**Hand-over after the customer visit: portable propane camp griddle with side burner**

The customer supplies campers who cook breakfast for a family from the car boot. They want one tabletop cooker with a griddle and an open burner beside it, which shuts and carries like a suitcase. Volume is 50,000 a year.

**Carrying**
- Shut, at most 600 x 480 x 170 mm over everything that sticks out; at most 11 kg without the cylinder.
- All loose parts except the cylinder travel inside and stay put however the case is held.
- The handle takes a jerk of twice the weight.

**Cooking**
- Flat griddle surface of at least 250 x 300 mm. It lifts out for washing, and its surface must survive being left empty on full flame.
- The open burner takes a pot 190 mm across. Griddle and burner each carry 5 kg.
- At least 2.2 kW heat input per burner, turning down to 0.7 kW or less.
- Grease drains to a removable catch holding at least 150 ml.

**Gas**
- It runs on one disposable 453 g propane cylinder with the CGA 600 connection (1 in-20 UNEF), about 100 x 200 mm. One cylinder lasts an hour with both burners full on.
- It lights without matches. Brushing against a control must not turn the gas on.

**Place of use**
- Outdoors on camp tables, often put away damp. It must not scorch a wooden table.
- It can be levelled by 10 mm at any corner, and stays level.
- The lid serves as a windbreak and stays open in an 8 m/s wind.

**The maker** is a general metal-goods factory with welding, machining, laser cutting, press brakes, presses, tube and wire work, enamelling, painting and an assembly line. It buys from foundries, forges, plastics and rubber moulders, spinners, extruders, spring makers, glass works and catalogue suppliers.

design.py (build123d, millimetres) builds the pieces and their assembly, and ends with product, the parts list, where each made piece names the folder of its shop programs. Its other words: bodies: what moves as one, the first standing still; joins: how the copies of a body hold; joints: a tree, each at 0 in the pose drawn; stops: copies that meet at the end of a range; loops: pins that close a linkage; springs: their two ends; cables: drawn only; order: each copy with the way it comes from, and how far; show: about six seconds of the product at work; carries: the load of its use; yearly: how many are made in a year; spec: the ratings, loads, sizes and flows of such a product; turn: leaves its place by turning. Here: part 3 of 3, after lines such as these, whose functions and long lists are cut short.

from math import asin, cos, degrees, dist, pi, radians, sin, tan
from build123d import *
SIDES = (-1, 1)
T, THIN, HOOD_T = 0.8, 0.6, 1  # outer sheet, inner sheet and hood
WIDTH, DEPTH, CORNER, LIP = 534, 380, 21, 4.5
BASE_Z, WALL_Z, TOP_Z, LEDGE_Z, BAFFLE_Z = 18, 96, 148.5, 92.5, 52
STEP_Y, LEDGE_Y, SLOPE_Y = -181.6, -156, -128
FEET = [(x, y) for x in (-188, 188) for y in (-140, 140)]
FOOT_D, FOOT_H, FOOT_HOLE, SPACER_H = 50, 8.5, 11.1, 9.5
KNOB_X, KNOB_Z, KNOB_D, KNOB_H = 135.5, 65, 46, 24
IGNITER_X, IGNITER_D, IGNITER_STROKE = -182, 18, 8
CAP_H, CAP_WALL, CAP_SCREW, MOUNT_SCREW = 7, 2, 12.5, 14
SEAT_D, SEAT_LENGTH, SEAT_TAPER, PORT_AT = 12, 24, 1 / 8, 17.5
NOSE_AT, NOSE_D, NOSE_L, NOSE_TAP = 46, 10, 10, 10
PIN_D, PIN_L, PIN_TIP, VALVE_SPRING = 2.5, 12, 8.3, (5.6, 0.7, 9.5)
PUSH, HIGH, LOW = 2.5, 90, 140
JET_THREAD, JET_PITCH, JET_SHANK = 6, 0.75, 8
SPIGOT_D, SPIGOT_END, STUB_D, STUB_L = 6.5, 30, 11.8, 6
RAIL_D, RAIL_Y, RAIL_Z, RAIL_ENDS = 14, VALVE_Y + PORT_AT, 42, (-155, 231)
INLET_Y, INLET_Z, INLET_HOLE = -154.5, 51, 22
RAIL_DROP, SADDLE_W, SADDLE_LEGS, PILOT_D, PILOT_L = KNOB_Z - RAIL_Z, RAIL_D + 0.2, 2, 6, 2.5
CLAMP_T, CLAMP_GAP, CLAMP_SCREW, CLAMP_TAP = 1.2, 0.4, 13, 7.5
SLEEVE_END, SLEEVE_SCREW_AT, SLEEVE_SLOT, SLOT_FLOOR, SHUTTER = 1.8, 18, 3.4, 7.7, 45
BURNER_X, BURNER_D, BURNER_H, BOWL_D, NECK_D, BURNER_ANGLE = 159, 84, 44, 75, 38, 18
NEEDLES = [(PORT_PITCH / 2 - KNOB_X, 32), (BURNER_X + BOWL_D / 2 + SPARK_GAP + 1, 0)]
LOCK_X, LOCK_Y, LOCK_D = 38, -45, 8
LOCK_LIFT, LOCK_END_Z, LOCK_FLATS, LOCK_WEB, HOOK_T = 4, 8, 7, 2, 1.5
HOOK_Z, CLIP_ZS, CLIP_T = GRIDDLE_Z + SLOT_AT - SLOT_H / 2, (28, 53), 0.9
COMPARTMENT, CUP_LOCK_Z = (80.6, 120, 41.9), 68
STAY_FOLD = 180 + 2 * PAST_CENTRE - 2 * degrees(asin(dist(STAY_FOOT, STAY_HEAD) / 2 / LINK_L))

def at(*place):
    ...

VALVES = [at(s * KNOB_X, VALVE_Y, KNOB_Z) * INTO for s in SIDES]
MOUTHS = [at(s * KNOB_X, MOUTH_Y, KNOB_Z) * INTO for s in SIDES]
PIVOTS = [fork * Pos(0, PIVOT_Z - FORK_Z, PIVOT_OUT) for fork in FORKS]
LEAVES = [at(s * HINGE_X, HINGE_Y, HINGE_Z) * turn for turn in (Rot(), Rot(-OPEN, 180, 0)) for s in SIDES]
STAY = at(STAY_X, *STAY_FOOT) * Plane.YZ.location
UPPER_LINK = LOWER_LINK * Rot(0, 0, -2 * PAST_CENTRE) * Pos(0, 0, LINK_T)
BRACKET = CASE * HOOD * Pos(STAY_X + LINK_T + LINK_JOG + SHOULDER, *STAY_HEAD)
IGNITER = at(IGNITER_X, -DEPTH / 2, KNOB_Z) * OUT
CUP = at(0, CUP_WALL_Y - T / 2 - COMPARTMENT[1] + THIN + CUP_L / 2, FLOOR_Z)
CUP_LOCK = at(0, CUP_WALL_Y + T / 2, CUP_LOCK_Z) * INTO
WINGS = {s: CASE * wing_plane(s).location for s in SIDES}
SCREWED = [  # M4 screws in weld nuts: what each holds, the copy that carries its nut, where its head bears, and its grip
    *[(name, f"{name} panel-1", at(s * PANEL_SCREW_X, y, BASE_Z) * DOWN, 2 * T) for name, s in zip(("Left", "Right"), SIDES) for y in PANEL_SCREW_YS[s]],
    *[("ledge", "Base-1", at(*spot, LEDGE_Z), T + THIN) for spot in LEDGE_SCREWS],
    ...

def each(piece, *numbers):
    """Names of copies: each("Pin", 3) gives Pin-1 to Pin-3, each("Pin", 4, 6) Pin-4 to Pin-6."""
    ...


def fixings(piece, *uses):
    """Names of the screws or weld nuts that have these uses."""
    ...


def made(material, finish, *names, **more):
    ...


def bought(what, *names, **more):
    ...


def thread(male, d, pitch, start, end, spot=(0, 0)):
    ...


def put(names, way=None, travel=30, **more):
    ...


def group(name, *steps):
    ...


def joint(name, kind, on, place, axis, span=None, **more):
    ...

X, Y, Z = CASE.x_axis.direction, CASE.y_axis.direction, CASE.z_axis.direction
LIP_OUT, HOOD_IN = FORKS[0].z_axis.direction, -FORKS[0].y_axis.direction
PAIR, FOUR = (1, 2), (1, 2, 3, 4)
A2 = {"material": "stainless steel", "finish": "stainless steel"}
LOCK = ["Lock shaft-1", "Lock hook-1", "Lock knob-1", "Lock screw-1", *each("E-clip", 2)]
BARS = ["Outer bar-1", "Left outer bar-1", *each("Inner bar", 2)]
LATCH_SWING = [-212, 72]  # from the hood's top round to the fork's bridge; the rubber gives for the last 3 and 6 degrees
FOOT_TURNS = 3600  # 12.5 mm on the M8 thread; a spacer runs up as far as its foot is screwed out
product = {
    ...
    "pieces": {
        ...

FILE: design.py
        **made("cold-heading steel C10C", "zinc steel", "Cup lock rivet", set=True),
        **made("mild steel S235", "zinc steel", "Rail"),
        **made("steel DC01", "zinc steel", "Rail bracket"),
        **made("rubber NBR", "black rubber", "Valve gasket"),
        **made("brass C360", "brass", "Inlet", "Valve plug", "Valve stem"),

        **made("brass C360", "brass", "Nozzle", threads=[thread(True, JET_THREAD, JET_PITCH, -2 * JET_PITCH, -JET_SHANK)]),
        **made("brass CW617N", "brass", "Valve body",
               threads=[thread(False, JET_THREAD, JET_PITCH, NOSE_AT, NOSE_AT - NOSE_TAP), *[thread(False, 3, 0.5, 0, 8, (0, s * CAP_SCREW)) for s in SIDES],
                        *[{"male": False, "d": 3, "pitch": 0.5, "from": [0, RAIL_DROP + SADDLE_LEGS, z], "to": [0, RAIL_DROP + SADDLE_LEGS - CLAMP_TAP, z]}
                          for z in (PORT_AT - CLAMP_SCREW, PORT_AT + CLAMP_SCREW)]]),

        **made("zinc", "zinc", "Valve cap", threads=[thread(False, 4, 0.7, -CAP_H, 0, (s * MOUNT_SCREW, 0)) for s in SIDES]),
        **made("aluminium A380", "#3c3c3f paint", "Griddle"),  # the coat is a food-safe sol-gel ceramic non-stick that bears 450 C
        **made("PA6-GF30", "black plastic", "Handle", "Hasp", "Fork", "Knob", "Spacer", "Lock knob"),
        **made("rubber EPDM", "black rubber", "T-handle", "Foot"),  # 50 Shore A: each latch pulls with about 20 N
        **bought("thread-forming screw for plastics 4 x 10, blunt", "Latch screw", **A2, threads=[thread(True, 4, -1.8, 0, -10)]),
        **bought("thread-forming screw for plastics 4 x 12, blunt", "Handle screw", **A2, threads=[thread(True, 4, -1.8, 0, -12)]),
        **bought("penny washer 4.3 x 25 x 1.5", "Handle washer", **A2),
        **bought("TAPPING 2.9x4.5", "Sleeve screw", **A2),
        **bought("ISO7045 M4x6", "Screw", **A2),
        # The screws of the valves and of the lock's knob are set with thread locker
        **bought("ISO7045 M3x8", "Clamp screw", "Lock screw", **A2),
        **bought("ISO7045 M3x12", "Cap screw", **A2),
        **bought("ISO7045 M4x8", "Valve screw", **A2),
        **bought("square weld nut M4", "Weld nut", **A2, threads=[thread(False, 4, 0.7, 0, 3.5)]),
        **bought("ISO4017 M8x35", "Stud"),
        **bought("ISO4032 M8", "Jam nut"),
        **bought("hardened dowel pin 2.5 m6 x 12", "Stem pin", material="steel", finish="steel"),
        **bought("DIN6799 7", "E-clip", **A2),
        **bought("DIN137 M5", "Wave washer", **A2),
        # The hinges' rivets are blind ones, set from outside; they are drawn solid
        **bought("RIVET 4x1.8", "Base rivet"),
        **bought("RIVET 4x3.8", "Tab rivet"),
        **bought("RIVET 4x2", "Hood rivet"),
        **bought("RIVET 3x1.1", "Clip rivet"),
        **bought("spacer sleeve 3.7 x 10 x 2", "Stay spacer", **A2),
        **bought("rivet nut M8", "Rivet nut", material="steel", finish="zinc steel", set=True, threads=[thread(False, 8, 1.25, 3, 11)]),
        **bought("piezo igniter 15 kV with two outlets", "Igniter", material="PBT-GF30", finish="black plastic", grams=18, threads=[thread(True, IGNITER_D, 1, 0, -10)]),
        **bought("piezo igniter 15 kV with two outlets", "Plunger", material="PBT-GF30", finish="black plastic", grams=4),
        **bought("panel nut M18 x 1", "Igniter nut", material="steel", finish="zinc steel", threads=[thread(False, IGNITER_D, 1, 0, 4)]),
        # The electrodes are glazed alumina
        **bought("ignition electrode with bent tip", "Bent needle", material="ceramic", finish="white plastic", grams=7),
        **bought("ignition electrode with straight tip", "Straight needle", material="ceramic", finish="white plastic", grams=7),
        **bought("propane regulator 2.7 kPa, CGA 600 inlet", "Regulator", material="zinc", finish="zinc", grams=280),
    },
    "bodies": {
        "case": ["Base-1"],
        "hood": ["Hood-1", "Stay bracket-1", "Link rivet-2", *each("Hinge leaf", 3, 4), *each("Hood rivet", 4), *each("Fork", 2), *each("Latch pin", 2), *each("Latch screw", 5, 8)],
        "lower link": ["Lower link-1"],
        "upper link": ["Upper link-1", "Knee rivet-1", "Link rivet-1", "Wave washer-2"],
        **{f"latch {n}": [f"T-handle-{n}"] for n in PAIR},
        **{f"valve {n}": [f"Valve plug-{n}"] for n in PAIR},
        **{f"knob {n}": [f"Valve stem-{n}", f"Stem pin-{n}", f"Knob-{n}"] for n in PAIR},
        **{f"air sleeve {n}": [f"Air sleeve-{n}"] for n in PAIR},
        "igniter": ["Plunger-1"],
        "griddle lock": LOCK,
        "cup lock": ["Cup lock-1"],
        "cup": ["Cup-1", *each("Hanger", 2)],
        **{f"foot {n}": [f"Foot-{n}", f"Stud-{n}"] for n in FOUR},
        **{f"spacer {n}": [f"Spacer-{n}", f"Jam nut-{n}"] for n in FOUR},
    },
    "joins": [
        # Spot and projection welds
        *[[name, "Base-1", "weld"] for name in ["Inset panel-1", "Compartment-1", *each("Dish", 2)]],
        *[[name, "Baffle-1", "weld"] for name in each("Burner mount", 4)],
        *[[name, "Cup-1", "weld"] for name in each("Hanger", 2)],
        *[[bar, name, "weld"] for bar in BARS for name in ("Grate frame-1", "Grate brace-1")],
        *[[f"Weld nut-{n}", host, "weld"] for n, (_, host, _, _) in enumerate(SCREWED, 1)],
        ["Stay bracket-1", "Hood-1", "weld"],
        ["Stay plate-1", "Left panel-1", "weld"],
        # TIG welds
        ["Rail bracket-1", "Rail-1", "weld"],
        ["Lock hook-1", "Lock shaft-1", "weld"],
        *[[name, "Cross tube-1", "weld"] for name in each("Venturi", 2) + each("Burner tube", 2)],
        ["Venturi-2", "Venturi-1", "weld"],
        ["Bent venturi-1", "Burner bowl-1", "weld"],
        # Silver brazed; the finished valves are clamped on once the rail is plated
        *[[name, "Rail-1", "solder"] for name in ("Rail plug-1", "Inlet-1")],
        *[[name, "Rail-1", "clamp"] for name in each("Valve clamp", 2)],
        ["Burner cap-1", "Burner bowl-1", "crimp"],
        *[[name, "Base-1", "crimp"] for name in each("Rivet nut", 4)],
        *[[f"{a}-{n}", f"{b}-{n}", "overmould"] for a, b in (("Foot", "Stud"), ("Spacer", "Jam nut")) for n in FOUR],
        # The knobs sit on knurls that stand 0.15 proud, and the pins in holes reamed 0.02 under; all are drawn plain
        *[[f"{name}-{n}", f"Valve stem-{n}", "press"] for name in ("Stem pin", "Knob") for n in PAIR],
        *[[f"{a}-{n}", f"{b}-{n}", "stake"] for a, b in (("Hinge pin", "Hinge leaf"), ("Latch pin", "Fork")) for n in PAIR],
        *[[name, "Upper link-1", "stake"] for name in ("Knee rivet-1", "Link rivet-1")],
        ["Link rivet-2", "Stay bracket-1", "stake"],
        ["Stay rivet-1", "Left panel-1", "stake"],
        ["Regulator-1", "Regulator clip-1", "snap"],
        ["Grate brace-1", "Baffle-1", "rests"],  # in front it stands on its frame, welded to the brace by the bars
        ["Griddle-1", "Baffle-1", "rests"],
        ["Griddle-1", "Cup wall-1", "rests"],
    ],
    "joints": [
        joint("hood", "hinge", "case", LEAVES[0], X),  # it shuts through OPEN degrees as the stay's knee is folded
        joint("lower link", "hinge", "case", STAY, X),
        joint("upper link", "hinge", "lower link", UPPER_LINK, X, [0, STAY_FOLD], after={"latch 1": -70, "latch 2": -70}, holds_by=["Wave washer-2", "Lower link-1"]),
        *[joint(f"latch {n}", "hinge", "hood", place, X, LATCH_SWING, holds_by=[f"T-handle-{n}", f"Latch pin-{n}"]) for n, place in zip(PAIR, PIVOTS)],
        *[joint(f"valve {n}", "hinge", "case", place, -Y, [0, LOW], after={f"knob {n}": PUSH - 0.2}, holds_by=[f"Valve plug-{n}", f"Valve body-{n}"]) for n, place in zip(PAIR, VALVES)],
        *[joint(f"knob {n}", "slide", f"valve {n}", place, Y, [0, PUSH]) for n, place in zip(PAIR, VALVES)],
        *[joint(f"air sleeve {n}", "hinge", "case", place, Y, [0, SHUTTER], holds_by=[f"Sleeve screw-{n}", f"Air sleeve-{n}"]) for n, place in zip(PAIR, MOUTHS)],
        joint("igniter", "slide", "case", IGNITER, Y, [0, IGNITER_STROKE]),
        joint("griddle lock", "turn-slide", "case", at(LOCK_X, LOCK_Y, BAFFLE_Z), Z, {"slide": [0, LOCK_LIFT], "turn": [0, 360]}, after={"griddle lock.slide": LOCK_LIFT}),
        joint("cup lock", "hinge", "case", CUP_LOCK, Y, holds_by=["Wave washer-1", "Cup lock-1"]),
        joint("cup", "slide", "case", CUP, Y, [0, COMPARTMENT[1] + 10], after={"cup lock": 90}, comes_out=True),
        *[joint(f"foot {n}", "screw", "case", at(*spot, BASE_Z), -Z, [0, 30 * 360], pitch=1.25, lifted=True, comes_out=True) for n, spot in zip(FOUR, FEET)],
        *[joint(f"spacer {n}", "screw", f"foot {n}", at(*spot, FOOT_H), Z, [0, FOOT_TURNS], pitch=1.25, after={f"foot {n}": FOOT_TURNS}, lifted=True) for n, spot in zip(FOUR, FEET)],
    ],
    "loops": [{"between": ["upper link", "hood"], "at": BRACKET.position, "axis": X}],
    "stops": [
        {"joint": "upper link", "at": 0, "between": ["Link rivet-1", "Lower link-1"]},
        {"joint": "upper link", "at": STAY_FOLD, "between": ["Fork-1", "Hasp-1"]},
        *[{"joint": f"latch {n}", "at": end, "between": [f"T-handle-{n}", other]} for n in PAIR for end, other in zip(LATCH_SWING, ("Hood-1", f"Fork-{n}"))],
        *[{"joint": f"{name} {n}", "at": end, "between": [f"Stem pin-{n}", f"{piece}-{n}"]} for n in PAIR
          for name, end, piece in (("valve", 0, "Valve cap"), ("valve", LOW, "Valve cap"), ("knob", 0, "Valve cap"), ("knob", PUSH, "Valve body"))],
        *[{"joint": f"air sleeve {n}", "at": end, "between": [f"Air sleeve-{n}", f"Sleeve screw-{n}"]} for n in PAIR for end in (0, SHUTTER)],
    ],
    "springs": [
        *[{"copy": f"Valve spring-{n}", "from": [f"knob {n}", place.position], "to": [f"valve {n}", place.position + Y * VALVE_SPRING[2]]} for n, place in zip(PAIR, VALVES)],
        {"copy": "Lock spring-1", "from": ["griddle lock", at(LOCK_X, LOCK_Y, CLIP_ZS[0] + CLIP_T).position], "to": ["case", at(LOCK_X, LOCK_Y, BAFFLE_Z - THIN).position]},
    ],
    "cables": [  # the igniter's two leads; the spark returns through burners, baffle and base to its nut
        {"d": 2.5, "finish": "black rubber", "through": [["case", at(*spot).position, way] for spot, way in (
            ((IGNITER_X + s * 3, 32 - DEPTH / 2, KNOB_Z - 3), Y), ((IGNITER_X + 14 + s * 3, SLOPE_Y + 8, 40), Y), ((x - 12, y - 30, 27), Y), ((x, y, BAFFLE_Z - 14), Z))]}
        for s, (x, y) in zip(SIDES, NEEDLES)],
    "order": [
        put("Base-1"),
        put(fixings("Weld nut", "ledge"), path=[Y * 30, Z * 30]),
        put("Compartment-1", Z, 90),
        put("Inset panel-1", path=[Z * 10, Y * 20, Z * 80]),
        put(each("Dish", 2), path=[Y * 40, Z * 70]),
        put(each("Rivet nut", 4), -Z),
        *[step for name, way, plate in (("Left", X, ["Stay plate-1"]), ("Right", -X, [])) for step in (
            group(name, put(f"{name} panel-1"), put(fixings("Weld nut", name) + plate, way)), put(f"@{name}", Z, 90), put(fixings("Screw", name), -Z))],
        group("cup wall", put("Cup wall-1"), put(fixings("Weld nut", "wing -1", "wing 1"), -Y)),
        put("@cup wall", Z, 90),
        *[put(fixings("Screw", f"wing {s}"), -place.z_axis.direction) for s, place in WINGS.items()],
        group("cup", put("Cup-1"), put("Hanger-1", X), put("Hanger-2", -X)),
        put("@cup", Y, 160),  # it is packed last, with its lock turned aside
        *[put(name, Y, 40) for name in ("Wave washer-1", "Cup lock-1", "Cup lock rivet-1")],
        group("guard", put("Drain guard-1"), put(fixings("Weld nut", "guard"), -Y)),
        put("@guard", Z, 60),
        put(fixings("Screw", "guard"), Y),
        put(["Handle-1", *each("Hasp", 2)], -Y),
        put(each("Handle washer", 2), path=[Y * 55, Z * 100]),
        put(each("Handle screw", 2) + each("Latch screw", 4), path=[Y * 55, Z * 100]),
        put(["Igniter-1", "Plunger-1"], -Y, 45),
        put("Igniter nut-1", path=[Y * 40, Z * 100]),
        *[group(f"stem {n}", put(f"Valve stem-{n}"), put(f"Stem pin-{n}", X)) for n in PAIR],
        *[group(f"valve {n}", put(f"Valve body-{n}"), put(f"Nozzle-{n}", Y), put(f"Valve plug-{n}", -Y), put(f"Valve spring-{n}", -Y), put(f"@stem {n}", -Y),
                put(f"Valve cap-{n}", -Y, 45), put(each("Cap screw", 2 * n - 1, 2 * n), -Y), put(f"Valve gasket-{n}", -Z)) for n in PAIR],
        group("rail bracket", put("Rail bracket-1"), put(fixings("Weld nut", "rail"), Z)),
        group("gas rail",
              put("Rail-1"), put("@rail bracket", X), put("Rail plug-1", -X), put("Inlet-1", X),
              put("@valve 1", Z), put("@valve 2", Z), put(each("Valve clamp", 2), -Z), put(each("Clamp screw", 4), -Z)),
        put("@gas rail", path=[Y * 65, -X * 5, Z * 120]),
        put(each("Valve screw", 4), -Y),
        put(fixings("Screw", "rail"), -Z),
        put(each("Knob", 2), -Y),
        group("lock", put("Lock shaft-1"), put("Lock hook-1", Z), put("E-clip-2", -X)),
        *[group(f"mount {n}", put(f"Burner mount-{n}"), put(fixings("Weld nut", n), -Z)) for n in FOUR],
        group("baffle",
              put("Baffle-1"), put(fixings("Weld nut", "rear", "centre", "bent", "straight"), -Z), *[put(f"@mount {n}", Z, 50) for n in FOUR],
              put(["Centre panel-1", "Regulator clip-1", "Straight needle-1"], Z, 60),
              put(each("Clip rivet", 2), -Z), put(fixings("Screw", "centre", "straight"), Z),
              put("@lock", Z, 100), put("Lock spring-1", -Z, 50), put("E-clip-1", -X)),
        put("@baffle", path=[Z * 15, -Y * 9, Z * 130]),
        put(fixings("Screw", "ledge"), Z),
        put(fixings("Screw", "rear"), Y),
        put("Lock knob-1", -Z),
        put("Lock screw-1", -Z),
        group("venturi", put("Venturi-1"), put("Venturi-2", -Z)),
        group("H burner", put("Cross tube-1"), put("Burner tube-1", -X), put("Burner tube-2", X), put("@venturi", -Y, 150), put("Air sleeve-1", -Y), put("Sleeve screw-1", Z)),
        put("@H burner", path=[Y * 12, Z * 100], turn={"at": MOUTHS[0].position, "axis": X, "angle": 1.5}),
        put("Bent needle-1", Z, 60),
        put(fixings("Screw", "bent", *FOUR), Z, 60),
        group("round burner",
              put("Burner bowl-1"), put(fixings("Weld nut", "bowl"), Z, 50), put("Bent venturi-1", at(*polar(1, 270 - BURNER_ANGLE)).position),
              put("Burner cap-1", Z), put("Air sleeve-2", -Y), put("Sleeve screw-2", Z)),
        put("@round burner", path=[Y * 12, Z * 100]),
        put(fixings("Screw", "bowl"), -Z, 50),
        *[step for n in FOUR for step in (
            group(f"spacer {n}", put(f"Jam nut-{n}"), put(f"Spacer-{n}", -Z)),
            group(f"foot {n}", put(f"Stud-{n}"), put(f"Foot-{n}", -Z), put(f"@spacer {n}", Z, 40)),
            put(f"@foot {n}", -Z, 45))],
        *[group(f"hinge {n}", put(f"Hinge leaf-{n}"), put(f"Hinge leaf-{n + 2}", Y), put(f"Hinge pin-{n}", -X, 65)) for n in PAIR],
        group("stay", put("Upper link-1"), put("Lower link-1", -X), put("Wave washer-2", -X), put(["Knee rivet-1", "Link rivet-1"], -X)),
        group("hood",
              put("Hood-1"), put("Stay bracket-1", HOOD_IN, 60), put("@stay", HOOD_IN, 60), put("Link rivet-2", -X),
              put(each("Fork", 2), LIP_OUT), put(each("Latch screw", 5, 8), -LIP_OUT), put(each("T-handle", 2), LIP_OUT), put(each("Latch pin", 2), X, 60),
              put("@hinge 1", -LIP_OUT), put("@hinge 2", -LIP_OUT), put(each("Hood rivet", 4), -LIP_OUT)),
        put("Stay spacer-1", X),
        put("@hood", Z, 80),
        put(["Tab rivet-1", *each("Base rivet", 3)], Y),
        put("Stay rivet-1", X),
        put("Regulator-1", Z, 100),
        put("Griddle-1", path=[X * 9, Z * 30, -Y * 20, Z * 60], aside={name: Z * LOCK_LIFT for name in LOCK}),
        group("grate", put("Grate brace-1"), put("Grate frame-1", Z, 50), put(BARS, Z, 50)),
        put("@grate", Z, 100),
    ],
    "show": [
        {"move": {"knob 1": PUSH - 0.2, "knob 2": PUSH - 0.2}, "seconds": 0.3},
        {"move": {"valve 1": HIGH, "valve 2": HIGH}, "seconds": 0.8},
        {"move": {"igniter": IGNITER_STROKE}, "seconds": 0.3},
        {"move": {"igniter": 0}, "seconds": 0.3},
        {"move": {"valve 1": LOW, "valve 2": LOW}, "seconds": 0.6},
        {"move": {"valve 1": 0, "valve 2": 0}, "seconds": 0.8},
        {"move": {"knob 1": 0, "knob 2": 0, "latch 1": -70, "latch 2": -70}, "seconds": 0.6},
        {"move": {"upper link": STAY_FOLD}, "seconds": 1.8},
        {"move": {"latch 1": 4, "latch 2": 4}, "seconds": 0.7},
    ],
    "carries": [{"on": ["Griddle-1"], "newtons": 50}, {"on": BARS, "newtons": 50}],
    "spec": {
        "grams": 9700,
        "mates": [["Inlet-1", "M12x1"]],
        "hot": {name: 400 for name in ["Cross tube-1", "Burner bowl-1", "Burner cap-1", *each("Burner tube", 2)]} | {"Griddle-1": 420},
        # From the inlet's bore to each nozzle's bore, just behind its jet
        "flows": [{"of": "propane", "bar": 0.027, "in": at(RAIL_ENDS[1] + SPIGOT_END - 2, INLET_Y, INLET_Z).position, "out": place.position + Y * NOSE_AT,
                   "open": {f"valve {n}": HIGH}, "shut": {f"valve {n}": 0}, "bore": 0.7} for n, place in zip(PAIR, VALVES)],
        "loads": [{"on": "Handle-1", "newtons": 190, "way": -Y}, *[{"joint": f"valve {n}", "newton_metres": 2} for n in PAIR]],
    },
}
